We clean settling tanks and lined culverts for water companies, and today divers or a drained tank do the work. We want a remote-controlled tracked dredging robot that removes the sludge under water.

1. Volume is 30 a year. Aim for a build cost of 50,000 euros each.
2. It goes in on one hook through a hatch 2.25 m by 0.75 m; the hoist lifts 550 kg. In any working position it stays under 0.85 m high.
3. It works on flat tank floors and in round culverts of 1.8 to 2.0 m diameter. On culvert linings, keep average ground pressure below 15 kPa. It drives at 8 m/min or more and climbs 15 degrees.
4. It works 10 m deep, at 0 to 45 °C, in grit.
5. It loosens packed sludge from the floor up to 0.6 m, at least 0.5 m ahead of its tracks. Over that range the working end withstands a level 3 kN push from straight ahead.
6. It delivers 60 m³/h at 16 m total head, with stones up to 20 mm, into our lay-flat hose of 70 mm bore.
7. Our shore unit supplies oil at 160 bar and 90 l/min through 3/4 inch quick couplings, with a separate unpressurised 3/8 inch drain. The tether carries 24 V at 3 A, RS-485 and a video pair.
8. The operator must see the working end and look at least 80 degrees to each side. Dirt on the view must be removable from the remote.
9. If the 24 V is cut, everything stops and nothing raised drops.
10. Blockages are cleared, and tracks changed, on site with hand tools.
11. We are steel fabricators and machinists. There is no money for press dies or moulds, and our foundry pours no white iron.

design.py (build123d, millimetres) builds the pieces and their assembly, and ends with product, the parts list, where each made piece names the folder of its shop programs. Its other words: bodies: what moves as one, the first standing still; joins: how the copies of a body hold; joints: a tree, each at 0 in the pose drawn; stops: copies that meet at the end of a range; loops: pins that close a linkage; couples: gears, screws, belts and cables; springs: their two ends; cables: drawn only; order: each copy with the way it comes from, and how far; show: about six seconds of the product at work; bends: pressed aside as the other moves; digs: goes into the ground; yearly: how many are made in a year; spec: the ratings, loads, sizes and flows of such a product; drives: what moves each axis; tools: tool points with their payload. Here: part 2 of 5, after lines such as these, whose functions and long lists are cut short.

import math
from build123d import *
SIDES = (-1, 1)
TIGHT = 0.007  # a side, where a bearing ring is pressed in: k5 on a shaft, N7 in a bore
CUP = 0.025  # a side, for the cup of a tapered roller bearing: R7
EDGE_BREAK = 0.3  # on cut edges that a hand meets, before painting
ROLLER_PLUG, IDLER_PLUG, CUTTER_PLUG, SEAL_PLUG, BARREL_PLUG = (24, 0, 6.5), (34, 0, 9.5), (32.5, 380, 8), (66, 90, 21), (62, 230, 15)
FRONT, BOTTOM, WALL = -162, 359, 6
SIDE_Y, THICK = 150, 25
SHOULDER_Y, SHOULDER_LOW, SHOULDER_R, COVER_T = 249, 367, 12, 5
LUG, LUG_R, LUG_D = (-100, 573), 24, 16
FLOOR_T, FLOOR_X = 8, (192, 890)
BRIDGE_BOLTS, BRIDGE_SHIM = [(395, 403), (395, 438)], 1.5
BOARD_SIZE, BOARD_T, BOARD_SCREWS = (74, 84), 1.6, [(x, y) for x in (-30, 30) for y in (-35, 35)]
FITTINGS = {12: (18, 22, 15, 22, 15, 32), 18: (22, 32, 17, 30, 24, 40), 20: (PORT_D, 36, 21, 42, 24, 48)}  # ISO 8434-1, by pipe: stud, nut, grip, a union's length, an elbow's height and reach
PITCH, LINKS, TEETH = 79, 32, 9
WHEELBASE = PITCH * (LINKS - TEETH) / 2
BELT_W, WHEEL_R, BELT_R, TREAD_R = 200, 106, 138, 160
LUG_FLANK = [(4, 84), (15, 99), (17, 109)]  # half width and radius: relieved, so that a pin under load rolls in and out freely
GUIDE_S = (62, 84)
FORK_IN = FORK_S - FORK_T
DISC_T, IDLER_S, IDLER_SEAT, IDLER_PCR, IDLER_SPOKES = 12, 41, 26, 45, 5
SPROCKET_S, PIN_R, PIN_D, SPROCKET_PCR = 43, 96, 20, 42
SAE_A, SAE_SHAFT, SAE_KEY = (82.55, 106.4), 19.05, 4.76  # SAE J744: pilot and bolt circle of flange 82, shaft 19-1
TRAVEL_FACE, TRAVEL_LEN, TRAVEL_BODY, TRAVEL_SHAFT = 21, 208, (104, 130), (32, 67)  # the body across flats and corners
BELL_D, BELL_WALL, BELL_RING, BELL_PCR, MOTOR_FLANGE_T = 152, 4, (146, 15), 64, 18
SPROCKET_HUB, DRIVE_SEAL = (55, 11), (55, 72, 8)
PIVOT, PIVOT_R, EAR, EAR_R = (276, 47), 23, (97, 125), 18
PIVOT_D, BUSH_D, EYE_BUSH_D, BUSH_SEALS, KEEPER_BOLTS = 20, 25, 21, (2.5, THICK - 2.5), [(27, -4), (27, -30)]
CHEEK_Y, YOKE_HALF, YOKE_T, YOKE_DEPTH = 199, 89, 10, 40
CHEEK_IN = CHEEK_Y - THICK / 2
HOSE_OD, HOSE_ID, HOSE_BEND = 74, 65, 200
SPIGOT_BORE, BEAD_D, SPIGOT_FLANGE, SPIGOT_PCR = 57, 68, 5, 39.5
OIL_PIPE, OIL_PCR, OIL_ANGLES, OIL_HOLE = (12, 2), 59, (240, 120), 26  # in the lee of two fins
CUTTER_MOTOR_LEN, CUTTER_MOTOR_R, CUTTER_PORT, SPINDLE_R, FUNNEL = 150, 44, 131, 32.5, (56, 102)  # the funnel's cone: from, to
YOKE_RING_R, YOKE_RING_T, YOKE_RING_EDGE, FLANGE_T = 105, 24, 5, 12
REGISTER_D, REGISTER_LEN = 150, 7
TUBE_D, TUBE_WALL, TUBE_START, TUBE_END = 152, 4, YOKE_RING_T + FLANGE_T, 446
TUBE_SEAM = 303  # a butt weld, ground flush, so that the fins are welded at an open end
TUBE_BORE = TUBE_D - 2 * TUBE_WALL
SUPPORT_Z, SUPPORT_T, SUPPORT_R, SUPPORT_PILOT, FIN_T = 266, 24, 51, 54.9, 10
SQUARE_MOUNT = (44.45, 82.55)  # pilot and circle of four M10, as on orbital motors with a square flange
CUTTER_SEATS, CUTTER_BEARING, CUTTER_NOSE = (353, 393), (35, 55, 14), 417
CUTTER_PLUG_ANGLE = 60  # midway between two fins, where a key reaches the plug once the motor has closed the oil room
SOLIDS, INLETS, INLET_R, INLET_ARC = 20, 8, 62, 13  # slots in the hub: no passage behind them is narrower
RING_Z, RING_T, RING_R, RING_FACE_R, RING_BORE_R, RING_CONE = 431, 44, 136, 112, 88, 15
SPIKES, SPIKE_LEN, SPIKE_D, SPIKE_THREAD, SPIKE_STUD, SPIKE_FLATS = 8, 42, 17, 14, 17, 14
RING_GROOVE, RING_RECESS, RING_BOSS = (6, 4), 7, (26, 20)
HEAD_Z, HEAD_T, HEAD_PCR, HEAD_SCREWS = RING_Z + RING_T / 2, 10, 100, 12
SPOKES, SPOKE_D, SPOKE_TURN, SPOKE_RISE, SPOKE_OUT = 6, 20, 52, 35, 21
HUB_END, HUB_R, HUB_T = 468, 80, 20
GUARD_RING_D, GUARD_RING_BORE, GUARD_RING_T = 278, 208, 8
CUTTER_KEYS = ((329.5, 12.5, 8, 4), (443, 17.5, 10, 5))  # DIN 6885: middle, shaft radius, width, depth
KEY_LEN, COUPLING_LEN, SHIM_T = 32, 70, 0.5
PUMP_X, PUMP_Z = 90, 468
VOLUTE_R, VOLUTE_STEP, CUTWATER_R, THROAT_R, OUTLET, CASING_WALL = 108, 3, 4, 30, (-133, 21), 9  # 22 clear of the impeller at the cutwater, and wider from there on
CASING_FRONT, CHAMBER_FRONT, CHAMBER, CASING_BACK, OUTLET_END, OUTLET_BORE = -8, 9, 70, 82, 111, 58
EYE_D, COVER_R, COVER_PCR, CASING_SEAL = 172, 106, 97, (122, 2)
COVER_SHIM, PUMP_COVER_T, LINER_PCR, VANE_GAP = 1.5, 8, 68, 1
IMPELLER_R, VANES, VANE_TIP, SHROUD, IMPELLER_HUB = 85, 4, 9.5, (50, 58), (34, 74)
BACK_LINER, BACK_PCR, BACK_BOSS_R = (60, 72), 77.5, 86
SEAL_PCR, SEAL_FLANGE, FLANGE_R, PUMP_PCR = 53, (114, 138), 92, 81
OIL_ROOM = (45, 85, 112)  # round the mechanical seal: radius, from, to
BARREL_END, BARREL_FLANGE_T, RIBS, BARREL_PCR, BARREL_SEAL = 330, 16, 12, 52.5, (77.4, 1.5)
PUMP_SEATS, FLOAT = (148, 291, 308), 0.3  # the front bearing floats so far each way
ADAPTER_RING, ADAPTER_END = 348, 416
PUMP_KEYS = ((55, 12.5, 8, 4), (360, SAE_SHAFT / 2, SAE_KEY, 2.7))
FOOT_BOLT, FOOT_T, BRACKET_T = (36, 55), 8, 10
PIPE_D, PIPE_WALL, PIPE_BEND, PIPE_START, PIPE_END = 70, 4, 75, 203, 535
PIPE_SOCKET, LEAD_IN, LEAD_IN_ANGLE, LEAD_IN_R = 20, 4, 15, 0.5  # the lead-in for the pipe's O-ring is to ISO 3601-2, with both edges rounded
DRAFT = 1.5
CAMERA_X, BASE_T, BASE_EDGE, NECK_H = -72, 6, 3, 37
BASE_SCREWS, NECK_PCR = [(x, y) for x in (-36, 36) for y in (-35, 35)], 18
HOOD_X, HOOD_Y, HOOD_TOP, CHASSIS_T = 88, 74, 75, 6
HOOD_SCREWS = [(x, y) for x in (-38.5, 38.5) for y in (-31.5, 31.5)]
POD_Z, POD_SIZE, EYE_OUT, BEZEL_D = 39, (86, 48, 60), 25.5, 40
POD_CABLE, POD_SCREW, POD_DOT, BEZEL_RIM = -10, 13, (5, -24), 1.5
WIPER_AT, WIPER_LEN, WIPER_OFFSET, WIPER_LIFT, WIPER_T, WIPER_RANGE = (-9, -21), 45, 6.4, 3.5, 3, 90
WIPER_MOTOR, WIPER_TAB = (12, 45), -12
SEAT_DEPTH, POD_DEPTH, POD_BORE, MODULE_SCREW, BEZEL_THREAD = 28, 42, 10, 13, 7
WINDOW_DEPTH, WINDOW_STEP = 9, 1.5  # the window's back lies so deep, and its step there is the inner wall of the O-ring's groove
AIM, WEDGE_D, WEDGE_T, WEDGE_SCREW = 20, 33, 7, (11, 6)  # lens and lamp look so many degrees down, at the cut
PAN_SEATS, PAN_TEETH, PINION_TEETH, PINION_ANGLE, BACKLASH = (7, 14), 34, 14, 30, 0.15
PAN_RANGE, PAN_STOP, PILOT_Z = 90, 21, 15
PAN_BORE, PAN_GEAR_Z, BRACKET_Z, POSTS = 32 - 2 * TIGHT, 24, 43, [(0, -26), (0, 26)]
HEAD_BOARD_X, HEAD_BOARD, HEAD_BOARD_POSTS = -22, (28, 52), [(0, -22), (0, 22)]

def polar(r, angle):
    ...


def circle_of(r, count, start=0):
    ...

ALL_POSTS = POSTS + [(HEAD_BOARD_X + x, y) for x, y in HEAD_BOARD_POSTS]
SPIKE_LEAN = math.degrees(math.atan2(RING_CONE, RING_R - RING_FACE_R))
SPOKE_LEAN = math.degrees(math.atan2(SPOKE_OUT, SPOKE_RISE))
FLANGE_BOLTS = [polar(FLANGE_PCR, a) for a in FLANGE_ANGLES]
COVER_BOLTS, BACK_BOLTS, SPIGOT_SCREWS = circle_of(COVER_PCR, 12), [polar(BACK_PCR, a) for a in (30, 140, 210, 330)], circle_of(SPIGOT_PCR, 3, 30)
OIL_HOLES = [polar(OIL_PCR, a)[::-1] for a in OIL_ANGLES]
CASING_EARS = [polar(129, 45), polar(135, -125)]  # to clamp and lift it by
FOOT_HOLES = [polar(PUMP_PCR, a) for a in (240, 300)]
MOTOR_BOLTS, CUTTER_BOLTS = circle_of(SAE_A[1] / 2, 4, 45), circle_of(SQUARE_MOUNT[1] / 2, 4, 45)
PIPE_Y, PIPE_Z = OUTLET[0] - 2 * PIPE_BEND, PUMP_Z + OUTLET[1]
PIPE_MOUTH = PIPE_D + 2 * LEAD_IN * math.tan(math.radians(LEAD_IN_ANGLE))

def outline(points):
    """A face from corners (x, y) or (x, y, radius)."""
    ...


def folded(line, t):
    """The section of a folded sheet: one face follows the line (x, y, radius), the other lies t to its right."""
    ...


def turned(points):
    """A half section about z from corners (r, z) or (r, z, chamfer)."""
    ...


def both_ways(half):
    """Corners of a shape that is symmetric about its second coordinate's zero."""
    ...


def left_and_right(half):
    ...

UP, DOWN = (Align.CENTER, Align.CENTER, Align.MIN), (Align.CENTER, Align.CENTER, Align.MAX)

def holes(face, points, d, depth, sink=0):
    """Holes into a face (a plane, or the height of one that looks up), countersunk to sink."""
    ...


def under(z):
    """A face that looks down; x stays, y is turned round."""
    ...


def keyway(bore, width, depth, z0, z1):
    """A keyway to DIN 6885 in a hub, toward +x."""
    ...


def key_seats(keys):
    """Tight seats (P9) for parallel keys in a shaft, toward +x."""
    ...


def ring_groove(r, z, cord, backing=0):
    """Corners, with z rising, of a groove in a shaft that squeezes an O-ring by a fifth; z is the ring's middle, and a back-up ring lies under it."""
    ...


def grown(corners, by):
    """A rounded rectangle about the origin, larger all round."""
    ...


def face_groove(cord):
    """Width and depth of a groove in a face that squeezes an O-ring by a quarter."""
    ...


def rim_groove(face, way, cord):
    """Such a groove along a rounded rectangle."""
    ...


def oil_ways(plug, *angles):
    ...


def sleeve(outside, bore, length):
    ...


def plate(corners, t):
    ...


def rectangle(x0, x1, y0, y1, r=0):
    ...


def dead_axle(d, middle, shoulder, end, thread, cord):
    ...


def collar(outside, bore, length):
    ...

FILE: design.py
def make_idler_hub():
    """Runs in oil on two tapered roller bearings 32006."""
    end = IDLER_S + DISC_T
    with BuildPart() as part:
        revolve(turned(both_ways([(IDLER_PLUG[0], 19), (54, 19), (54, IDLER_S, 1), (34.9, IDLER_S), (34.9, end, 1), (27.5 - CUP, end, 0.5), (27.5 - CUP, IDLER_SEAT), (24.5, IDLER_SEAT)])), Axis.Z)
        holes(IDLER_S, circle_of(IDLER_PCR, IDLER_SPOKES), 8, 18)  # M8
        holes(under(-IDLER_S), circle_of(IDLER_PCR, IDLER_SPOKES), 8, 18)
        oil_ways(IDLER_PLUG, 0)
    return part.part


def make_idler_disc():
    with BuildPart() as part:
        with BuildSketch() as window:
            Circle(WHEEL_R - 13)
            Circle(60, mode=Mode.SUBTRACT)
            with PolarLocations(60, IDLER_SPOKES):
                Rectangle(100, 18, mode=Mode.SUBTRACT)
            fillet(window.vertices(), 8)
        extrude(amount=DISC_T)
        windows = part.part
        Cylinder(WHEEL_R, DISC_T, align=UP, mode=Mode.REPLACE)
        add(windows, mode=Mode.SUBTRACT)
        holes(DISC_T, [(0, 0)], 70, DISC_T)
        holes(DISC_T, circle_of(IDLER_PCR, IDLER_SPOKES), 9, DISC_T, sink=18)
    return part.part


def make_idler_axle():
    return dead_axle(30, 36, IDLER_SEAT - SHIM_T, FORK_IN - 0.3, 12, 2)


COLLAR_LEN = FORK_IN - IDLER_SEAT - 17


def make_idler_collar():
    return collar(40, 30.05, COLLAR_LEN)


def sprocket_disc(bore, bolts):
    with BuildPart() as part:
        with BuildSketch():
            Circle(WHEEL_R)
            with PolarLocations(PIN_R + 15, TEETH, 90):
                SlotCenterToCenter(30, PIN_D + 0.2, mode=Mode.SUBTRACT)
        extrude(amount=DISC_T)
        holes(DISC_T, [(0, 0)], bore, DISC_T)
        if bolts:
            holes(DISC_T, bolts, 10, DISC_T)  # M10
            holes(DISC_T, circle_of(78, TEETH, 90 + 180 / TEETH), 24, DISC_T)  # mud leaves by these
    return part.part


def make_sprocket_disc():
    return sprocket_disc(SPROCKET_HUB[0] + 0.2, circle_of(SPROCKET_PCR, 6))


def make_sprocket_ring():
    return sprocket_disc(BELL_D + 6, None)


def make_sprocket_pin():
    return sleeve(PIN_D, PIN_D - 8, 2 * GUIDE_S[1])


SPROCKET_HUB_S = (TRAVEL_FACE + 10, TRAVEL_FACE + TRAVEL_SHAFT[1] + 1)


def make_sprocket_hub():
    """Keyed on the motor's shaft, and drawn against its shoulder by the end bolt."""
    (start, end), bore, r, seat = SPROCKET_HUB_S, TRAVEL_SHAFT[0] / 2, SPROCKET_HUB[0] / 2, SPROCKET_S + DISC_T
    face = seat + SPROCKET_HUB[1]
    with BuildPart() as part:
        revolve(turned([(bore, start, 0.5), (r, start, 0.8), (r, seat), (54, seat, 1), (54, face, 1), (r, face, 2), (r, end, 1), (bore, end, 0.5)]), Axis.Z)
        keyway(2 * bore, 10, 3.3, start, end)
        holes(face, circle_of(SPROCKET_PCR, 6), 10.5, SPROCKET_HUB[1])
    return part.part


def make_shaft_washer():
    return sleeve(44, 9, 5)


def belt_place(distance):
    """A place on the belt's pitch line, from the top of the sprocket aft; its y points out from the wheel's centre."""
    arc = PITCH * TEETH / 2
    back, along = divmod(distance % (PITCH * LINKS), arc + WHEELBASE)
    x = WHEELBASE - max(along - arc, 0)
    return Location((WHEELBASE - x if back else x, 0), -180 * (back + min(along / arc, 1)))


def make_belt():
    """Staggered tread blocks outside, two rows of drive lugs inside."""
    def tread(side):
        rows = ((7, 12, 0), (0.3 * BELT_W, 11, 0), (BELT_W / 2, 6.5, 5))  # across, half width on top, sweep
        return Solid.make_loft([(Pos(lag, 0, side * z) * outline(left_and_right([(w, TREAD_R), (w + 8, BELT_R - 4)]))).outer_wire() for z, w, lag in rows], ruled=True)

    treads = [tread(side) for side in SIDES]
    lug = outline(left_and_right(LUG_FLANK))
    with BuildPart() as part:
        with BuildSketch():
            with Locations((WHEELBASE / 2, 0)):
                SlotCenterToCenter(WHEELBASE, 2 * BELT_R)
                SlotCenterToCenter(WHEELBASE, 2 * WHEEL_R, mode=Mode.SUBTRACT)
        extrude(amount=BELT_W / 2, both=True)
        add([belt_place((k + row / 2) * PITCH) * block for row, block in enumerate(treads) for k in range(LINKS)])
        extrude([Pos(0, 0, z) * belt_place((k + 0.5) * PITCH) * lug for z in (GUIDE_S[0], -GUIDE_S[1]) for k in range(LINKS)], amount=GUIDE_S[1] - GUIDE_S[0])
    return part.part


# ================================================================ Yoke
def make_cheek():
    u, w = PIVOT
    with BuildPart() as part:
        with BuildSketch():
            rear = [(u + polar(PIVOT_R, a)[0], w + polar(PIVOT_R, a)[1]) for a in (-60, 80)]
            ear = [(EAR[0] + polar(EAR_R, a)[0], EAR[1] + polar(EAR_R, a)[1]) for a in (4, 136)]
            add(outline([(0, -YOKE_HALF), (122, -YOKE_HALF, 20), (218, -12, 40), *rear, (180, YOKE_HALF, 100), (117.5, YOKE_HALF, 10), *ear, (YOKE_DEPTH, YOKE_HALF), (0, YOKE_HALF)]))
            with Locations(PIVOT):
                Circle(PIVOT_R)
            with Locations(EAR):
                Circle(EAR_R)
        extrude(amount=THICK)
        holes(THICK, [PIVOT], BUSH_D, THICK)
        holes(THICK, [EAR], EYE_BUSH_D, THICK)
    return part.part


def make_yoke_face():
    with BuildPart() as part:
        Box(2 * CHEEK_IN, 2 * YOKE_HALF, YOKE_T, align=UP)
        holes(YOKE_T, [(0, 0)], BEAD_D + 0.6, YOKE_T)
        holes(YOKE_T, SPIGOT_SCREWS, 5, YOKE_T)  # M5
        holes(YOKE_T, OIL_HOLES, OIL_HOLE, YOKE_T)
    return part.part


def make_yoke_channel():
    with BuildPart() as part:
        extrude(folded(both_ways([(YOKE_T, YOKE_HALF), (YOKE_DEPTH, YOKE_HALF, 8)]), 4), amount=CHEEK_IN, both=True)
        holes(Plane.YZ.offset(YOKE_DEPTH), [(0, 0)], BEAD_D + 0.6, 4)
        holes(Plane.YZ.offset(YOKE_DEPTH), [(w, y) for y, w in OIL_HOLES], OIL_HOLE, 4)
    return part.part


def hose_bead(end):
    """Corners of a spigot's tip: the clamp sits behind the bead."""
    return [(HOSE_ID / 2, end - 10), (BEAD_D / 2, end - 10), (BEAD_D / 2, end - 6), (HOSE_ID / 2 - 1, end), (SPIGOT_BORE / 2, end, 0.5)]


def make_yoke_spigot():
    """A wear part: it goes in from the front and is screwed to the yoke's face."""
    flange = OIL_PCR - OIL_HOLE / 2
    with BuildPart() as part:
        root = [(SPIGOT_BORE / 2, -SPIGOT_FLANGE, 3), (flange, -SPIGOT_FLANGE, 0.5), (flange, 0), (BEAD_D / 2, 0), (BEAD_D / 2, YOKE_DEPTH), (HOSE_ID / 2, YOKE_DEPTH)]
        revolve(turned(root + hose_bead(86)), Axis.Z)
        holes(under(-SPIGOT_FLANGE), [(x, -y) for x, y in SPIGOT_SCREWS], 5.5, SPIGOT_FLANGE, sink=11.3)
    return part.part


def make_yoke_ring():
    """The tool is bolted to it metal on metal, centred by a register."""
    with BuildPart() as part:
        Cylinder(YOKE_RING_R, YOKE_RING_T, align=UP)
        fillet(part.edges().filter_by(GeomType.CIRCLE).sort_by(Axis.Z)[-1], YOKE_RING_EDGE)
        holes(YOKE_RING_T, [(0, 0)], TUBE_BORE, YOKE_RING_T)
        holes(YOKE_RING_T, [(0, 0)], REGISTER_D, REGISTER_LEN + 0.5)
        holes(YOKE_RING_T, [(0, 0)], REGISTER_D + 5.4, 1.5)  # for an O-ring 150 x 2
        holes(YOKE_RING_T, FLANGE_BOLTS, 14, YOKE_RING_T)  # M14
    return part.part


def make_tool_flange():
    with BuildPart() as part:
        Cylinder(REGISTER_D / 2 - 0.08, REGISTER_LEN, align=DOWN)
        chamfer(part.edges().filter_by(GeomType.CIRCLE).sort_by(Axis.Z)[0], 1)
        extrude(outline(rectangle(-81, 81, -102, 102, 12)), amount=FLANGE_T)
        holes(FLANGE_T, [(0, 0)], TUBE_BORE, FLANGE_T + REGISTER_LEN)
        holes(FLANGE_T, FLANGE_BOLTS, 15, FLANGE_T)
    return part.part


BUSH_FLANGE = 1.5


BUSH_GROOVE = (1.2, 2)  # depth and width, for the O-rings of 1.5 that keep the sand out


def sealed_bore(d, length):
    """Corners of a bush's bore, with z falling."""
    r, (depth, width) = d / 2, BUSH_GROOVE
    grooves = [corner for z in BUSH_SEALS[::-1] for corner in ((r, z + width / 2), (r + depth, z + width / 2), (r + depth, z - width / 2), (r, z - width / 2))]
    return [(r, length, 0.4), *grooves, (r, 0, 0.4)]


def make_pivot_bush():
    seat = BUSH_D / 2 + 0.025
    with BuildPart() as part:
        revolve(turned([(seat, 0, 0.8), (seat, THICK), (18, THICK), (18, THICK + BUSH_FLANGE), *sealed_bore(PIVOT_D, THICK + BUSH_FLANGE)]), Axis.Z)
    return part.part


def make_eye_bush():
    seat = EYE_BUSH_D / 2 + 0.025
    with BuildPart() as part:
        revolve(turned([(seat, 0, 0.8), (seat, THICK, 0.3), *sealed_bore(LUG_D, THICK)]), Axis.Z)
    return part.part


PIN_PLAY, PIN_END = 0.06, SHOULDER_Y - SIDE_Y - 7  # play a side, before the chrome; behind a pin's end lie its nipple and a cap


def grease_way(end, middle):
    """From a nipple M6 in a pin's end to the middle of its bush."""
    face = Plane.XY.offset(end) if end > middle else under(end)
    holes(face, [(0, 0)], 6, 8)
    with Locations(face.offset(-abs(end - middle) - 2.5)):
        Cylinder(2.5, abs(end - middle), align=UP, mode=Mode.SUBTRACT)
        Cone(0, 2.5, 1.5, align=DOWN, mode=Mode.SUBTRACT)
    holes(Plane.XZ.offset(PIVOT_D), [(0, middle)], 3, PIVOT_D)


KEEPER_SLOT = (7, WALL + 1)  # its floor from the axis, and its width


def make_pivot_pin():
    """The keeper lies in its slot, so that it neither turns nor wanders."""
    r = PIVOT_D / 2 - PIN_PLAY
    with BuildPart() as part:
        revolve(turned([(0, -13), (r, -13, 1), (r, PIN_END, 1.5), (0, PIN_END)]), Axis.Z)
        with Locations((KEEPER_SLOT[0] + 5, 0, -WALL / 2)):
            Box(10, PIVOT_D, KEEPER_SLOT[1], mode=Mode.SUBTRACT)
        grease_way(PIN_END, CHEEK_Y - SIDE_Y)
    return part.part


def make_keeper_plate():
    with BuildPart() as part:
        extrude(outline(rectangle(KEEPER_SLOT[0] + 0.3, 40, -43, 10, 3)), amount=WALL)
        holes(WALL, KEEPER_BOLTS, 9, WALL)
    return part.part


def make_lug_pin():
    """Held by a set screw in its groove, and drawn out by the nipple's thread."""
    r = LUG_D / 2 - PIN_PLAY
    with BuildPart() as part:
        revolve(turned([(0, 0), (r, 0, 1), (r, 18.5), (6.5, 18.5), (6.5, 25.5), (r, 25.5), (r, PIN_END, 0.5), (0, PIN_END)]), Axis.Z)
        grease_way(PIN_END, CHEEK_Y - SIDE_Y)
    return part.part


CLEVIS, EAR_HEAD, EAR_FLAT = 21, (11, 6, 5), 9.5  # the head: radius, height, rounding


def ear_pin_blank():
    r, (head, height, _) = LUG_D / 2 - PIN_PLAY, EAR_HEAD
    with BuildPart() as part:
        tail = [(0, -CLEVIS - 5), (r, -CLEVIS - 5, 0.8), (r, -CLEVIS - 1.7), (6, -CLEVIS - 1.7), (6, -CLEVIS - 0.3), (r, -CLEVIS - 0.3)]
        revolve(turned(tail + [(r, CLEVIS), (head, CLEVIS), (head, CLEVIS + height), (0, CLEVIS + height)]), Axis.Z)
    return part.part


def make_ear_pin():
    """A pin with a domed head and a groove for an E-clip DIN 6799."""
    with BuildPart() as part:
        add(ear_pin_blank())
        fillet(part.edges().filter_by(GeomType.CIRCLE).sort_by(Axis.Z)[-1], EAR_HEAD[2])
        with Locations((EAR_FLAT + 5, 0, CLEVIS)):  # a flat against the clevis's stop makes it turn in its bush
            Box(10, 30, 10, align=UP, mode=Mode.SUBTRACT)
        grease_way(-CLEVIS - 5, 0)
    return part.part


# ================================================================ Tube and cutter: z forward, x up
def make_suction_tube():
    return sleeve(TUBE_D, TUBE_BORE, TUBE_SEAM - TUBE_START)


def make_tube_nose():
    return sleeve(TUBE_D, TUBE_BORE, TUBE_END - TUBE_SEAM)


UNION_GRIP, UNION_LEN = FITTINGS[12][2:4]
PIPE_TAIL, PIPE_HEAD = -YOKE_DEPTH - 22, SUPPORT_Z - CUTTER_PORT - FITTINGS[12][5] + UNION_GRIP
MOTOR_FAIRING, SPINDLE_FAIRING = (SUPPORT_Z - CUTTER_PORT + 11, SUPPORT_Z - 24), (SUPPORT_Z + SUPPORT_T + 22, TUBE_END)


def make_oil_pipe():
    """Runs inside the funnel's wall, out of the stream."""
    d, wall = OIL_PIPE
    return sleeve(d, d - 2 * wall, PIPE_HEAD - PIPE_TAIL)


FUNNEL_BAND = (YOKE_RING_T - REGISTER_LEN, TUBE_START)  # tight in the tool's flange


def make_suction_funnel():
    """Leads from the tube's bore into the spigot's without a step."""
    r, bore, (throat, mouth), flange = TUBE_BORE / 2, SPIGOT_BORE / 2, FUNNEL, OIL_PCR - OIL_HOLE / 2 + 0.5
    with BuildPart() as part:
        band = [(r - 0.4, FUNNEL_BAND[0]), (r + 0.045, FUNNEL_BAND[0] + 2), (r + 0.045, FUNNEL_BAND[1] - 2), (r - 0.4, FUNNEL_BAND[1])]
        revolve(turned([(flange, 0), (r - 0.4, 0, 1.5), *band, (r - 0.4, mouth), (r - 1.4, mouth), (bore, throat), (bore, SPIGOT_FLANGE + 0.3), (flange, SPIGOT_FLANGE + 0.3)]), Axis.Z)
        holes(mouth, [polar(OIL_PCR, a) for a in OIL_ANGLES], OIL_PIPE[0] + 1, mouth)
    return part.part


def make_motor_fairing():
    """With the spindle's, it keeps the ring round the drive at one width, where 60 m3/h run at over 2 m/s."""
    return collar(2 * SUPPORT_R - 1, 2 * CUTTER_MOTOR_R - 0.09, MOTOR_FAIRING[1] - MOTOR_FAIRING[0])


def make_spindle_fairing():
    return collar(2 * SUPPORT_R - 1, 2 * SPINDLE_R - 0.09, SPINDLE_FAIRING[1] - SPINDLE_FAIRING[0])

def make_motor_support():
    """Centres the motor behind it and the spindle ahead of it, each on an O-ring."""
    bore, r, end = SQUARE_MOUNT[0] / 2, SUPPORT_PILOT / 2, SUPPORT_T + 9
    with BuildPart() as part:
        outer = [(25, 0), (SUPPORT_R, 0), (SUPPORT_R, SUPPORT_T), (r, SUPPORT_T), *ring_groove(r, SUPPORT_T + 4, 2), (r, end, 1)]
        revolve(turned(outer + [(bore, end, 0.5), (bore, 1.5, 0.3), (25, 1.5)]), Axis.Z)
        holes(SUPPORT_T, CUTTER_BOLTS, 11, SUPPORT_T)
    return part.part


def make_support_fin():
    """Stands edge-on to the flow and runs to the tube's mouth, where the hub's slots wipe rags off it; x is the radius."""
    wall, mouth = round(math.sqrt(TUBE_BORE ** 2 - FIN_T ** 2) / 2 - 0.1, 1), TUBE_END - SUPPORT_Z - SUPPORT_T / 2
    return plate([(SUPPORT_R, -SUPPORT_T / 2), (wall, -25), (wall, mouth), (SUPPORT_R, mouth)], FIN_T)


def make_cutter_housing():
    z, r = SUPPORT_Z + SUPPORT_T, 27.5 - CUP
    with BuildPart() as part:
        outer = [(r, z, 1), (SUPPORT_R - 0.5, z, 1), (SUPPORT_R - 0.5, z + 12, 1), (SPINDLE_R, z + 12), (SPINDLE_R, CUTTER_NOSE, 1)]
        inner = [(r, CUTTER_NOSE, 0.5), (r, CUTTER_SEATS[1]), (24.5, CUTTER_SEATS[1]), (24.5, CUTTER_SEATS[0] + CUTTER_BEARING[2]), (r, CUTTER_SEATS[0] + CUTTER_BEARING[2])]
        revolve(turned(outer + inner), Axis.Z)
        holes(z + 12, CUTTER_BOLTS, 11, 12)
        oil_ways(CUTTER_PLUG, CUTTER_PLUG_ANGLE)
    return part.part


CUTTER_D, COLLAR_Z, HUB_Z = CUTTER_BEARING[0], CUTTER_SEATS[1] + CUTTER_BEARING[2], CUTTER_NOSE + 3.5


def make_cutter_shaft():
    """Plain where the head's overhang bends it most: the O-ring lies in the collar."""
    z, start, r = CUTTER_SEATS[0], CUTTER_SEATS[0] - 6 - COUPLING_LEN / 2, CUTTER_D / 2
    with BuildPart() as part:
        rear = [(0, start), (12.48, start, 1), (12.48, z - 6), (21, z - 6, 0.5), (21, z), (r + TIGHT, z), (r + TIGHT, COLLAR_Z - 1)]
        revolve(turned(rear + [(r - 0.01, COLLAR_Z - 1), (r - 0.01, HUB_END - 2, 1), (0, HUB_END - 2)]), Axis.Z)
        holes(HUB_END - 2, [(0, 0)], 10, 24)  # M10
        key_seats(CUTTER_KEYS)
    return part.part


def make_cutter_collar():
    with BuildPart() as part:
        add(collar(42, CUTTER_D + 0.05, HUB_Z - COLLAR_Z))
        holes(HUB_Z - COLLAR_Z, [(0, 0)], CUTTER_D + 2.4, 2.1)  # for an O-ring 35 x 1.5
    return part.part


def make_cutter_spacer():
    """Takes the end bolt's pull past the rollers; a shim sets their play."""
    return collar(41, CUTTER_D + 0.1, CUTTER_SEATS[1] - CUTTER_SEATS[0] - CUTTER_BEARING[2] - SHIM_T)


COUPLING_SCREWS = (COUPLING_LEN - 17, 17)


def keyed_sleeve(bore, width, depth, screw):
    r = bore / 2 + 8.5
    with BuildPart() as part:
        revolve(turned([(bore / 2, 0, 0.5), (r, 0, 1), (r, COUPLING_LEN, 1), (bore / 2, COUPLING_LEN, 0.5)]), Axis.Z)
        keyway(bore, width, depth, 0, COUPLING_LEN)
        holes(Plane.XZ.offset(r), [(0, screw)], 6, r)  # M6
    return part.part


def make_coupling():
    return keyed_sleeve(25, 8, 3.3, COUPLING_SCREWS[0])


def make_pump_coupling():
    return keyed_sleeve(SAE_SHAFT, SAE_KEY, 2.2, COUPLING_SCREWS[1])


INLET_ARCS = [[polar(INLET_R, 360 * k / INLETS + way * INLET_ARC / 2) for way in (-1, 0, 1)] for k in range(INLETS)]


def make_cutter_hub():
    """Hub and strainer in one piece: it is welded only at its rim, where the head's bending is least."""
    r, back = CUTTER_D / 2 + 0.02, HUB_END - HUB_T
    with BuildPart() as part:
        revolve(turned([(r, HUB_Z, 0.3), (27, HUB_Z, 1), (27, back, 4), (HUB_R, back, 0.5), (HUB_R, HUB_END, 0.5), (r, HUB_END, 0.5)]), Axis.Z)
        keyway(CUTTER_D, CUTTER_KEYS[1][2], 3.3, HUB_Z, HUB_END)
        with BuildSketch(Plane.XY.offset(back)) as inlets:
            for arc in INLET_ARCS:
                SlotArc(Edge.make_three_point_arc(*arc), SOLIDS)
        extrude(inlets.sketch, amount=HUB_T, dir=(0, 0, 1), mode=Mode.SUBTRACT)
    return part.part


HEAD_BOLTS = circle_of(HEAD_PCR, HEAD_SCREWS, SPOKE_TURN + 15)


def make_head_ring():
    with BuildPart() as part:
        add(sleeve(2 * RING_FACE_R, 2 * HUB_R + 0.4, HEAD_T))
        holes(HEAD_T, HEAD_BOLTS, 8, HEAD_T)  # M8
    return part.part


def make_spoke():
    """A round bar, both ends mitred to lie on the two rings."""
    length = math.hypot(SPOKE_RISE, SPOKE_OUT)
    with BuildPart() as part:
        Cylinder(SPOKE_D / 2, 2 * length)
        Box(100, 100, SPOKE_RISE, rotation=(0, -SPOKE_LEAN, 0), mode=Mode.INTERSECT)
    return part.part


def make_guard_ring():
    with BuildPart() as part:
        add(sleeve(GUARD_RING_D, GUARD_RING_BORE, GUARD_RING_T))
        chamfer(part.edges().filter_by(GeomType.CIRCLE), EDGE_BREAK)
    return part.part


# Each spike stands square on one of the ring's two cones; the front row is turned by half a step.
SPIKE_PLACES = [Rot(0, 0, (k + (way > 0) / 2) * 360 / SPIKES) * Pos((RING_R + RING_FACE_R) / 2, 0, way * (RING_T - RING_CONE) / 2) * Rot(0, 90 - way * (90 - SPIKE_LEAN), 0)
                for way in (-1, 1) for k in range(SPIKES)]


def make_spike_ring():
    (width, depth), recess = RING_GROOVE, 2 * HEAD_PCR + 15
    with BuildPart() as part:
        revolve(turned(both_ways([(RING_R - depth, width / 2), (RING_R, width / 2, EDGE_BREAK), (RING_R, RING_T / 2 - RING_CONE), (RING_FACE_R, RING_T / 2), (RING_BORE_R, RING_T / 2, 2)])), Axis.Z)
        holes(under(-RING_T / 2), [(0, 0)], recess, RING_RECESS, sink=recess + 2 * EDGE_BREAK)  # shelters the screws' heads
        holes(under(RING_RECESS - RING_T / 2), [(0, 0)], 2 * RING_BORE_R, 1, sink=2 * (RING_BORE_R + EDGE_BREAK))
        for place in SPIKE_PLACES:
            holes(Plane(place), [(0, 0)], SPIKE_THREAD, SPIKE_STUD + 5, sink=SPIKE_D)  # M14 x 1.5, with a conical seat
        holes(RING_T / 2, HEAD_BOLTS, 9, RING_T)
    return part.part


def make_ring_boss():
    """Stands out behind the ring on one of its screws; a bar against it holds the head while the end bolt is undone."""
    d, length = RING_BOSS
    with BuildPart() as part:
        revolve(turned([(4.5, 0), (7, 0, 0.5), (7, RING_RECESS + 0.5), (d / 2, RING_RECESS + 0.5, 0.5), (d / 2, length + 8, 1), (7, length + 8), (7, length), (4.5, length)]), Axis.Z)
    return part.part


SPIKE_NECK = [(SPIKE_THREAD / 2, -7), (SPIKE_THREAD / 2 - 1, -5), (SPIKE_THREAD / 2 - 1, (SPIKE_THREAD - SPIKE_D) / 2 - 1), (SPIKE_D / 2, 0)]


def make_spike():
    """Its cone beds all round in the ring, and runs into the thread's undercut without a step."""
    r = SPIKE_D / 2
    with BuildPart() as part:
        root = [(0, -SPIKE_STUD), (SPIKE_THREAD / 2, -SPIKE_STUD, 1), *SPIKE_NECK]  # M14 x 1.5
        revolve(turned(root + [(r, 16, 0.5), (6.5, 16), (6.5, 31, 0.5), (4.5, 31, 0.6), (4.5, SPIKE_LEN, 1), (0, SPIKE_LEN)]), Axis.Z)
        with Locations(*[(side * (SPIKE_FLATS / 2 + 2.5), 0, 11) for side in SIDES]):
            Box(5, SPIKE_D, 10, mode=Mode.SUBTRACT)
    return part.part


# ================================================================ Pump
def volute(grow, tongue):
    """A spiral of four arcs that opens with the impeller's turning, from the cutwater to a tangent round the outlet."""
    circles = [(Vector(*polar(VOLUTE_STEP / math.sqrt(2), 45 - 90 * k)), VOLUTE_R + grow + k * VOLUTE_STEP) for k in range(4)] + [(Vector(OUTLET), THROAT_R + grow)]
    (first, r_first), _, _, (last, r_last), (outlet, r_outlet) = circles
    heading = lambda v: math.degrees(math.atan2(v.Y, v.X))
    tangent = heading(outlet - last) + math.degrees(math.acos((r_last - r_outlet) / (outlet - last).length)) - 360
    a, b, c = r_first + tongue, r_outlet + tongue, (outlet - first).length
    nose = first + polar(a, heading(outlet - first) - math.degrees(math.acos((a * a + c * c - b * b) / (2 * a * c))))
    angles = [heading(nose - first), 90, 0, -90, tangent, heading(nose - outlet) - 360]
    throat, *spiral = [Edge.make_three_point_arc(*(centre + polar(r, t) for t in (t1, (t0 + t1) / 2, t0))) for (centre, r), t0, t1 in zip(circles, angles, angles[1:])][::-1]
    tip = nose + (spiral[-1] @ 1 + throat @ 0 - nose * 2).normalized() * tongue
    return Face(Wire([throat, Edge.make_line(throat @ 1, spiral[0] @ 0), *spiral, Edge.make_three_point_arc(spiral[-1] @ 1, tip, throat @ 0)]))


SLOPE = math.tan(math.radians(DRAFT))


def chamber(grow, tongue, front, back, corner):
    """The room for the water, or with grow the wall round it; the named sizes hold at the back of the shroud."""
    with BuildPart() as part:
        extrude(Pos(0, 0, front) * volute(grow + (SHROUD[1] - front) * SLOPE, tongue - (SHROUD[1] - front) * SLOPE), amount=back - front, taper=DRAFT)
        ends = part.faces().filter_by(Plane.XY).sort_by(Axis.Z)
        fillet(ends[-1].edges() if grow else ends.edges(), corner)
    return part.part


def casing_core(stock=0):
    with BuildPart() as part:
        add(chamber(0, CUTWATER_R, CHAMBER_FRONT, CHAMBER, 4))
        with Locations((0, 0, CASING_FRONT - stock)):
            Cylinder(EYE_D / 2 - stock, CHAMBER_FRONT - CASING_FRONT + stock, align=UP)
    return part.part


def casing_blank(stock=0):
    """As cast; stock lies on the faces that are machined."""
    front = CASING_FRONT - stock
    bosses = [(CASING_EARS, 12, front, CASING_FRONT + 12, SLOPE), ([(0, 0)], BACK_BOSS_R, CHAMBER, CASING_BACK + stock, SLOPE), ([OUTLET], 41.4, front, OUTLET_END + stock, 0.7 * SLOPE)]
    with BuildPart() as part:
        add(chamber(CASING_WALL, 12, front, CHAMBER + CASING_WALL, 6))
        for places, r, low, high, slope in bosses:
            with Locations(*[(x, y, low) for x, y in places]):
                Cone(r - low * slope, r - high * slope, high - low, align=UP)
        add(casing_core(stock), mode=Mode.SUBTRACT)
    return part.part


def pipe_socket():
    """Half the section of the outlet's socket, down from its face: the lead-in squeezes the pipe's O-ring without cutting it."""
    r, mouth = PIPE_D / 2, PIPE_MOUTH / 2
    return outline([(0, -PIPE_SOCKET), (r, -PIPE_SOCKET), (r, -LEAD_IN, LEAD_IN_R), (mouth, 0, LEAD_IN_R), (mouth + 1, 0), (mouth + 1, 1), (0, 1)])


def make_pump_casing():
    """The impeller leaves by the round opening in front, with the casing in place."""
    width, depth = face_groove(CASING_SEAL[1])
    with BuildPart() as part:
        add(casing_blank())
        holes(under(CASING_FRONT), [(0, 0)], EYE_D, 2, sink=EYE_D + 3)
        holes(CASING_BACK, [(0, 0)], 84, CASING_BACK - CHAMBER)
        with BuildSketch(Plane.XY.offset(CASING_BACK)) as groove:
            Circle((sum(CASING_SEAL) + width) / 2)
            Circle((sum(CASING_SEAL) - width) / 2, mode=Mode.SUBTRACT)
        extrude(groove.sketch, amount=-depth, mode=Mode.SUBTRACT)
        holes(OUTLET_END, [OUTLET], OUTLET_BORE, OUTLET_END - CHAMBER + 4)
        holes(CASING_FRONT + 12, CASING_EARS, 9, 12)
        revolve(Pos(*OUTLET, OUTLET_END) * (Plane.XZ * pipe_socket()), Axis((*OUTLET, 0), (0, 0, 1)), mode=Mode.SUBTRACT)
        holes(BACK_LINER[1], [(0, 0)], EYE_D - 2, BACK_LINER[1] - CHAMBER)
        holes(under(BACK_LINER[1]), circle_of(SEAL_PCR, 4, 45), 9, CASING_BACK - CHAMBER, sink=18)
        holes(CASING_BACK, BACK_BOLTS, 6.6, CASING_BACK - CHAMBER)
        holes(under(CASING_FRONT), COVER_BOLTS, 6, 13.5)  # M6
    return part.part


def make_pump_cover():
    with BuildPart() as part:
        add(sleeve(2 * COVER_R, HOSE_ID + 0.4, PUMP_COVER_T))
        holes(PUMP_COVER_T, COVER_BOLTS, 7, PUMP_COVER_T)
        holes(PUMP_COVER_T, circle_of(LINER_PCR, 3, 90), 9, PUMP_COVER_T)
    return part.part


def make_cover_shim():
    """Picked from 0.3 to 3 thick to set the vanes' gap; a thinner one takes up their wear."""
    with BuildPart() as part:
        add(sleeve(2 * COVER_R, EYE_D + 1, COVER_SHIM))
        holes(COVER_SHIM, COVER_BOLTS, 7, COVER_SHIM)
    return part.part


LINER_Z, LINER_RING = CASING_FRONT - COVER_SHIM, 0


def make_pump_spigot():
    with BuildPart() as part:
        revolve(turned([(SPIGOT_BORE / 2, 0), (HOSE_ID / 2, 0, 0.5), *hose_bead(54)]), Axis.Z)
    return part.part


def make_wear_plate():
    """Centres the cover and seals it; the eye's edge is bevelled, so that stones pass the impeller's nose."""
    r, face = EYE_D / 2 - 0.1, VANE_TIP - VANE_GAP
    with BuildPart() as part:
        revolve(turned([(SPIGOT_BORE / 2, LINER_Z), (r, LINER_Z, 0.5), *ring_groove(r, LINER_RING, 3), (r, face, 1), (SPIGOT_BORE / 2, face, 5)]), Axis.Z)
        holes(under(LINER_Z), circle_of(LINER_PCR, 3, -90), 8, 13)  # M8
    return part.part


def make_back_liner():
    """A wear part behind the impeller; it covers the casing's back wall and its screws."""
    front, back = BACK_LINER
    with BuildPart() as part:
        add(sleeve(EYE_D - 2.8, 55, back - front))
        holes(back - front, BACK_BOLTS, 6, 9)  # M6, blind
    return part.part


def impeller_blank(stock=0):
    """Semi-open, with backswept vanes; as cast."""
    with BuildPart() as part:
        with Locations((0, 0, SHROUD[0])):
            Cone(IMPELLER_R + stock, IMPELLER_R + stock * 1.1, SHROUD[1] - SHROUD[0], align=UP) if stock else Cylinder(IMPELLER_R, SHROUD[1] - SHROUD[0], align=UP)
        revolve(turned([(0, IMPELLER_HUB[0] - stock), (19, IMPELLER_HUB[0] - stock), (24, SHROUD[0]), (26 + stock, SHROUD[1]), (25 + stock, IMPELLER_HUB[1] + stock), (0, IMPELLER_HUB[1] + stock)]), Axis.Z)
        with BuildSketch(Plane.XY.offset(SHROUD[0])) as vanes:
            with PolarLocations(0, VANES):
                SlotArc(Edge.make_three_point_arc(polar(41, 0), polar(60, 42), polar(76, 78)), 11)
        extrude(vanes.sketch, amount=SHROUD[0] - VANE_TIP + stock, dir=(0, 0, -1), taper=DRAFT)
        fillet([e for wire in part.faces().filter_by(Plane.XY).filter_by_position(Axis.Z, SHROUD[0] - 1, SHROUD[0] + 1)[0].inner_wires() for e in wire.edges()], 3)
    return part.part


def make_impeller():
    with BuildPart() as part:
        add(impeller_blank())
        holes(IMPELLER_HUB[1], [(0, 0)], 25, IMPELLER_HUB[1] - IMPELLER_HUB[0])
        keyway(25, 8, 3.3, *IMPELLER_HUB)
    return part.part


def make_end_washer():
    return sleeve(46, 11, WALL)


def make_impeller_washer():
    return sleeve(32, 11, WALL)


def make_seal_housing():
    """The double seal stands under oil: its room is filled to three quarters from above, and drained and checked for water from below."""
    (z0, z1), face, end, (room, start, stop) = SEAL_FLANGE, CASING_BACK, PUMP_SEATS[0] - FLOAT, OIL_ROOM
    with BuildPart() as part:
        outer = [(31, BACK_LINER[1] + 1, 1), (41.97, BACK_LINER[1] + 1, 1), (41.97, face), (SEAL_PLUG[0], face, 1), (SEAL_PLUG[0], 98), (71, 98, 2), (71, z0), (FLANGE_R, z0, 5), (FLANGE_R, z1, 2), (35.97, z1), (35.97, end, 0.5)]
        revolve(turned(outer + [(30, end), (30, z1 + 5), (20, z1 + 5), (20, 121), (31, 121), (31, stop), (room, stop), (room, start), (31, start)]), Axis.Z)
        holes(under(face), circle_of(SEAL_PCR, 4, 45), 8, 19)  # M8
        holes(z1, circle_of(PUMP_PCR, 6), 9, z1 - z0)
        oil_ways(SEAL_PLUG, 90, -90)
    return part.part


def ribbed(root, tip, half):
    corners = [(root, -half, 3), (tip, -half, 2), (tip, half, 2), (root, half, 3)]
    return outline([(*tuple(Vector(x, y).rotate(Axis.Z, (k + 0.5) * 360 / RIBS))[:2], r) for k in range(RIBS) for x, y, r in corners])


def barrel_core():
    z0, z1 = SEAL_FLANGE[1] - 28, BARREL_END + 28
    with BuildPart() as part:
        revolve(Plane.XZ * outline([(0, z0), (32, z0), (32, 174, 6), (47, 189, 10), (47, 269, 10), (32, 284, 6), (32, z1), (0, z1)]), Axis.Z)
    return part.part


def barrel_blank(stock=0):
    """The ribbed bearing housing as cast; its bore is cored."""
    z0, back, z1 = SEAL_FLANGE[1], SEAL_FLANGE[1] + BARREL_FLANGE_T, BARREL_END + stock
    with BuildPart() as part:
        revolve(turned([(32, z0 - stock), (FLANGE_R + stock, z0 - stock), (FLANGE_R + 0.85 * stock, back), (62, back), (62 - (z1 - back) / 50, z1), (32, z1)]), Axis.Z)
        ribs = [Pos(0, 0, z) * ribbed(*sizes) for z, *sizes in ((back, 64, 84, 6), (BARREL_END - 3, 60.5, 80.5, 2.8))]
        loft(ribs, ruled=True)
        add(barrel_core(), mode=Mode.SUBTRACT)
    return part.part


def make_bearing_housing():
    with BuildPart() as part:
        add(barrel_blank())
        chamfer(part.edges().filter_by(GeomType.CIRCLE).group_by(SortBy.RADIUS)[-1], EDGE_BREAK)
        holes(under(SEAL_FLANGE[1]), [(0, 0)], 72, PUMP_SEATS[0] + 17 + FLOAT - SEAL_FLANGE[1])
        holes(BARREL_END, [(0, 0)], 72, BARREL_END - PUMP_SEATS[1])
        for face in (under(SEAL_FLANGE[1]), BARREL_END):
            holes(face, [(0, 0)], *BARREL_SEAL)  # for an O-ring 72 x 2
        holes(under(SEAL_FLANGE[1]), circle_of(PUMP_PCR, 6), 8, 16)  # M8
        holes(BARREL_END, circle_of(BARREL_PCR, 4, 45), 8, 19)  # M8
        oil_ways(BARREL_PLUG, 90, -90)  # to fill and drain the bearings' oil
    return part.part


def make_motor_adapter():
    spigot = SAE_A[0] / 2  # SAE A, two bolts
    with BuildPart() as part:
        outer = [(29, BARREL_END - 4.8), (35.97, BARREL_END - 4.8, 0.5), (35.97, BARREL_END), (95, BARREL_END, 3), (95, ADAPTER_RING, 2), (66, ADAPTER_RING), (66, ADAPTER_END, 1)]
        revolve(turned(outer + [(44, ADAPTER_END), (44, ADAPTER_END - 1.5), (spigot, ADAPTER_END - 1.5, 0.3), (spigot, ADAPTER_END - 7), (29, ADAPTER_END - 7)]), Axis.Z)  # with the seat of an O-ring 82 x 2
        holes(ADAPTER_END, circle_of(BARREL_PCR, 4, 45), 9, ADAPTER_END - BARREL_END)
        holes(ADAPTER_END, circle_of(BARREL_PCR, 4, 45), 13.5, 10)
        holes(ADAPTER_END, circle_of(SAE_A[1] / 2, 2), 10, 24)  # M10
        holes(ADAPTER_RING, FOOT_HOLES, 8, ADAPTER_RING - BARREL_END)  # M8
    return part.part


def make_pump_shaft():
    a, b, r, end = PUMP_SEATS[0] + 17, PUMP_SEATS[1], 17.5 + TIGHT, SAE_SHAFT / 2 - 0.015
    with BuildPart() as part:
        front = [(0, IMPELLER_HUB[0] + 2), (12.48, IMPELLER_HUB[0] + 2, 1), (12.48, IMPELLER_HUB[1]), (15, IMPELLER_HUB[1], 0.5), (15, a - 20), (r, a - 20, 0.8), (r, a), (21, a)]
        revolve(turned(front + [(21, b), (r, b), (r, b + 31), (17.5, b + 31), (17.5, 338, 1), (end, 338), (end, 380, 1), (0, 380)]), Axis.Z)  # M35 x 1.5 behind the paired bearings
        key_seats(PUMP_KEYS)
        holes(under(IMPELLER_HUB[0] + 2), [(0, 0)], 10, 24)  # M10
    return part.part


def make_pump_foot():
    low, half = BOTTOM + FLOOR_T - PUMP_Z, FOOT_BOLT[1] + 25
    with BuildPart() as part:
        extrude(Plane.ZY * folded([(FOOT_BOLT[0] + 18, low), (0, low, 14.4), (0, -50)], FOOT_T), amount=half, both=True)
        extrude(outline(left_and_right([(half, low), (half, low + 20), (62, -50, 8)])), amount=60, mode=Mode.INTERSECT)
        holes(FOOT_T, [(0, 0)], 143, FOOT_T)
        holes(FOOT_T, FOOT_HOLES, 9, FOOT_T)
        holes(Plane.ZX.offset(low + FOOT_T), [(FOOT_BOLT[0], side * FOOT_BOLT[1]) for side in SIDES], 8, FOOT_T)  # M8
    return part.part


def make_pipe_spigot():
    r, length = PIPE_D / 2 - 0.1, PIPE_START - PUMP_X - OUTLET_END + 19
    with BuildPart() as part:
        revolve(turned([(OUTLET_BORE / 2, 0), (r, 0, 1), (r, 4), (33, 4), (33, 7.2), (r, 7.2), (r, length), (PIPE_D / 2 - PIPE_WALL, length), (OUTLET_BORE / 2, length - 8)]), Axis.Z)
    return part.part


def make_discharge_pipe():
    """Takes a lay-flat hose of 70 bore (BS 6391), clamped behind the bead."""
    r, end = PIPE_D / 2, PIPE_END - PIPE_START - 2 * PIPE_BEND
    with BuildPart() as part:
        revolve(turned([(r - PIPE_WALL, 0), (r, 0), (r, end - 14), (r + 2, end - 12), (r + 2, end - 8), (r - 1.5, end, EDGE_BREAK), (r - PIPE_WALL, end, EDGE_BREAK)]), Axis.Z)
    return part.part


BRACKET_X, BRACKET_R = 42, 28.5


def make_pipe_bracket():
    """Holds the pipe in the pump's outlet and takes the hose's drag. x runs forward from the bridge's bolts, y outward from the side plate."""
    reach, low, knee = -PIPE_Y - SIDE_Y - THICK, BRIDGE_BOLTS[0][1] - 16, BRACKET_R + 1.5
    with BuildPart() as part:
        extrude(Plane.XY.offset(low) * folded([(BRACKET_X, reach), (BRACKET_X, 0, BRACKET_R), (-18, 0)], BRACKET_T), amount=PIPE_Z - low)
        extrude(Plane.YZ.offset(-18) * outline([(0, low), (knee, low), (reach - 14, PIPE_Z - 45), (reach - 14, PIPE_Z - 6), (60, PIPE_Z - 6), (knee, PIPE_Z - 34), (0, PIPE_Z - 34)]), amount=BRACKET_X + 18, mode=Mode.INTERSECT)
        holes(Plane.YZ.offset(BRACKET_X), [(reach, PIPE_Z)], PIPE_D + 0.2, BRACKET_T)
        holes(Plane.XZ, [(0, z) for _, z in BRIDGE_BOLTS], 13, BRACKET_T)
    return part.part


# ================================================================ Camera
def make_camera_base():
    with BuildPart() as part:
        extrude(outline(rectangle(-52, 52, -46, 46, 14)), amount=BASE_T)
        fillet(part.faces().sort_by(Axis.Z)[-1].edges(), BASE_EDGE)
        holes(BASE_T, BASE_SCREWS, 6.6, BASE_T, sink=13.5)
        holes(BASE_T, [(0, 0)], 14, BASE_T)
        holes(under(0), circle_of(NECK_PCR, 3), 5.5, BASE_T, sink=11.3)
    return part.part


def make_camera_neck():
    seat = NECK_H + 2 + PAN_SEATS[0]
    with BuildPart() as part:
        revolve(turned([(7, 0, 0.5), (25, 0), (25, NECK_H, 1), (12, NECK_H), (12, seat, 0.5), (10 + TIGHT, seat), (10 + TIGHT, seat + 29, 0.5), (5, seat + 29, 0.5), (5, 22), (7, 22)]), Axis.Z)
        holes(under(0), circle_of(NECK_PCR, 3), 5, 12)  # M5
        holes(NECK_H, [(PAN_STOP, 0)], 4, 7.5)  # for the stop pin
        with Locations((PAN_STOP, 0, NECK_H - 7.5)):
            Cone(0, 2, 1.2, align=DOWN, mode=Mode.SUBTRACT)
        holes(Plane(Rot(0, 0, PINION_ANGLE + 180) * Plane.YZ.offset(11).location), [(0, NECK_H + 2 + PAN_GEAR_Z + 4)], 3.1, 11)  # the gear's set screw stands in it as a pin
    return part.part


HOOD_RIM, HOOD_POCKET = rectangle(-HOOD_X / 2, HOOD_X / 2, -HOOD_Y / 2, HOOD_Y / 2, 3), rectangle(-HOOD_X / 2 + 6, HOOD_X / 2 - 6, -HOOD_Y / 2 + 6, HOOD_Y / 2 - 6, 14)
HOOD_SEAL = (grown(HOOD_POCKET, 2.1), 1.5)


STOP_ARC = [polar(PAN_STOP, a) for a in (1 - PAN_RANGE, 0, PAN_RANGE - 1)]


def make_camera_chassis():
    with BuildPart() as part:
        extrude(outline(HOOD_RIM), amount=CHASSIS_T)
        extrude(offset(outline(HOOD_POCKET), -0.3, mode=Mode.PRIVATE), amount=PILOT_Z)
        Cylinder(21, PAN_GEAR_Z, align=UP)
        holes(PAN_GEAR_Z, [(0, 0)], 29, PAN_GEAR_Z)
        holes(under(0), [(0, 0)], PAN_BORE, PAN_SEATS[1] + 7)
        with BuildSketch() as way:
            SlotArc(Edge.make_three_point_arc(*STOP_ARC), 5)  # the stop pin runs in it; the controller finds its zero there
        extrude(way.sketch, amount=3, dir=(0, 0, 1), mode=Mode.SUBTRACT)
        holes(CHASSIS_T, HOOD_SCREWS, 4.5, CHASSIS_T)
        holes(PILOT_Z, ALL_POSTS, 3, 8)  # M3, blind
    return part.part


def make_camera_hood():
    with BuildPart() as part:
        extrude(Plane.XY.offset(CHASSIS_T) * outline(HOOD_RIM), amount=HOOD_TOP - CHASSIS_T)
        chamfer(part.faces().sort_by(Axis.Z)[-1].edges(), 1)
        extrude(outline(HOOD_POCKET), amount=HOOD_TOP - 6, mode=Mode.SUBTRACT)
        rim_groove(under(CHASSIS_T), *HOOD_SEAL)
        holes(under(CHASSIS_T), HOOD_SCREWS, 4, 13)  # M4
        holes(Plane.XZ.offset(HOOD_Y / 2), [(POD_CABLE, POD_Z)], 8, HOOD_Y)
        holes(Plane.XZ.offset(HOOD_Y / 2), [(POD_CABLE, POD_Z + side * POD_SCREW) for side in SIDES], 4.5, HOOD_Y)
    return part.part


def pod(side, top):
    """y runs from the hood's face toward that side; the window looks along -x."""
    length, width, height = POD_SIZE
    front, inner = Plane.ZY.offset(length / 2), Plane.XZ if side > 0 else Plane.XZ.reverse()
    with BuildPart() as part:
        extrude(Plane.XY.offset(-height / 2) * outline([(-length / 2, 0), (length / 2, 0), (length / 2, side * width, 3), (-length / 2, side * width, 1.5)]), amount=height / 2 + top)
        eye = side * EYE_OUT
        holes(front, [(0, eye)], BEZEL_D, BEZEL_THREAD)  # M40 x 1
        holes(front, [(0, eye)], BEZEL_D - 1, WINDOW_DEPTH)
        holes(front, [(0, eye)], BEZEL_D - 6, SEAT_DEPTH)
        holes(front, [(0, eye)], POD_BORE, POD_DEPTH)
        holes(front.offset(-SEAT_DEPTH), [(WEDGE_SCREW[0], eye)], 3, 7.5)  # M3
        holes(inner, [(POD_CABLE, 0)], 8, EYE_OUT)
        holes(inner, [(POD_CABLE, 0)], 16, 1.5)  # for an O-ring 12 x 2
        holes(inner, [(POD_CABLE, z) for z in (-POD_SCREW, POD_SCREW)], 8.2, 1.1)  # for O-rings 5 x 1.5
        holes(inner, [(POD_CABLE, z) for z in (-POD_SCREW, POD_SCREW)], 4, 13)  # M4
    return part.part


WIPER_SCREW = (WIPER_AT[0] + WIPER_TAB, WIPER_AT[1])


def make_lens_pod():
    """The wiper's motor lies in a flooded bore, apart from the lens's dry one; its lead goes in by a gland."""
    length, _, height = POD_SIZE
    rear = Plane.YZ.offset(length / 2)
    with BuildPart() as part:
        add(pod(-1, height / 2))
        holes(rear, [WIPER_AT], WIPER_MOTOR[0] + 0.2, WIPER_MOTOR[1] + 1)
        holes(rear, [WIPER_AT], 6.2, length)
        holes(rear, [WIPER_SCREW], 3, 9)  # M3
        holes(rear, [(-EYE_OUT, 0)], 12, 13)  # M12 x 1.5
        holes(rear, [(-EYE_OUT, 0)], 7, length - POD_DEPTH)
    return part.part

def make_lamp_pod():
    """Its top is flush with the hood's."""
    with BuildPart() as part:
        add(pod(1, HOOD_TOP - POD_Z))
        holes(Plane.ZY.offset(POD_SIZE[0] / 2), [POD_DOT[::-1]], 3, 9)  # M3
    return part.part


WEDGE_FACE = Pos(0, 0, WEDGE_T) * Rot(0, -AIM, 90)


def make_pod_wedge():
    """Aims the lens or the lamp down behind its level window, and leads the heat into the pod."""
    x, seat = WEDGE_SCREW
    with BuildPart() as part:
        Cylinder(WEDGE_D / 2, 2 * WEDGE_T, align=UP)
        split(bisect_by=Plane(WEDGE_FACE), keep=Keep.BOTTOM)
        holes(under(0), [(0, 0)], POD_BORE, 2 * WEDGE_T)
        holes(under(0), [(x, 0)], 3.4, seat)
        holes(under(seat), [(x, 0)], 6.5, 2 * WEDGE_T)
        holes(Plane(WEDGE_FACE), circle_of(MODULE_SCREW, 2), 3, 2 * WEDGE_T)  # M3
    return part.part


def make_bezel():
    """Screwed home on its rim, it presses the window a quarter of the cord into the O-ring."""
    r = BEZEL_D / 2
    with BuildPart() as part:
        revolve(turned([(17, -5), (r, -5, 0.5), (r, -1.2), (r - 0.8, -1.2), (r - 0.8, 0), (r + 1, 0), (r + 1, BEZEL_RIM, 0.4), (17, BEZEL_RIM, 0.3)]), Axis.Z)  # M40 x 1
        holes(BEZEL_RIM, circle_of(r - 1, 2), 1.5, 1)  # for a pin spanner
    return part.part


def make_wiper_arm():
    """Cranked, so that it parks beside the bezel; two flats key it to its spindle."""
    with BuildPart() as part:
        with BuildSketch():
            inner, outer = WIPER_OFFSET - 1.8, WIPER_OFFSET + 1.8
            add(outline([(-5.5, -5.5, 5), (5.5, -5.5, 5), (5.5, inner, 3), (WIPER_LEN, inner, 1), (WIPER_LEN, outer, 1), (-5.5, outer, 5)]))
            add(Circle(3.1, mode=Mode.PRIVATE) & Rectangle(4.7, 8, mode=Mode.PRIVATE), mode=Mode.SUBTRACT)
        extrude(amount=WIPER_T)
    return part.part


def make_camera_board():
    with BuildPart() as part:
        with BuildSketch() as sketch:
            Rectangle(*HEAD_BOARD)
            chamfer(sketch.vertices(), 3)
        extrude(amount=BOARD_T)
        holes(BOARD_T, HEAD_BOARD_POSTS, 3.2, BOARD_T)
    return part.part


def make_lamp_board():
    with BuildPart() as part:
        Cylinder(BEZEL_D / 2 - 3.3, BOARD_T, align=UP)
        holes(BOARD_T, circle_of(MODULE_SCREW, 2), 3.2, BOARD_T)
    return part.part


def gear_outline(teeth):
    """Involute teeth of module 1 and 20 degrees; a tooth stands on +x."""
    base, root, tip = teeth / 2 * math.cos(math.radians(20)), teeth / 2 - 1.25, teeth / 2 + 1
    involute = lambda r: math.degrees(math.tan(math.acos(min(base / r, 1))) - math.acos(min(base / r, 1)))
    half = lambda r: math.degrees((math.pi / 2 - BACKLASH) / teeth) + involute(teeth / 2) - involute(r)
    radii = [max(base, root) + (tip - max(base, root)) * k / 4 for k in range(5)]
    edges = []
    for k in range(teeth):
        at = 360 * k / teeth
        for way in SIDES:
            edges.append(Edge.make_spline([Vector(*polar(r, at + way * half(r))) for r in radii]))
            if base > root:
                edges.append(Edge.make_line(polar(root, at + way * half(base)), polar(base, at + way * half(base))))
        edges.append(Edge.make_three_point_arc(*(polar(tip, at + way * half(tip)) for way in (-1, 0, 1))))
        edges.append(Edge.make_three_point_arc(*(polar(root, at + a) for a in (half(root), 180 / teeth, 360 / teeth - half(root)))))
    return Face(Wire.combine(edges)[0])
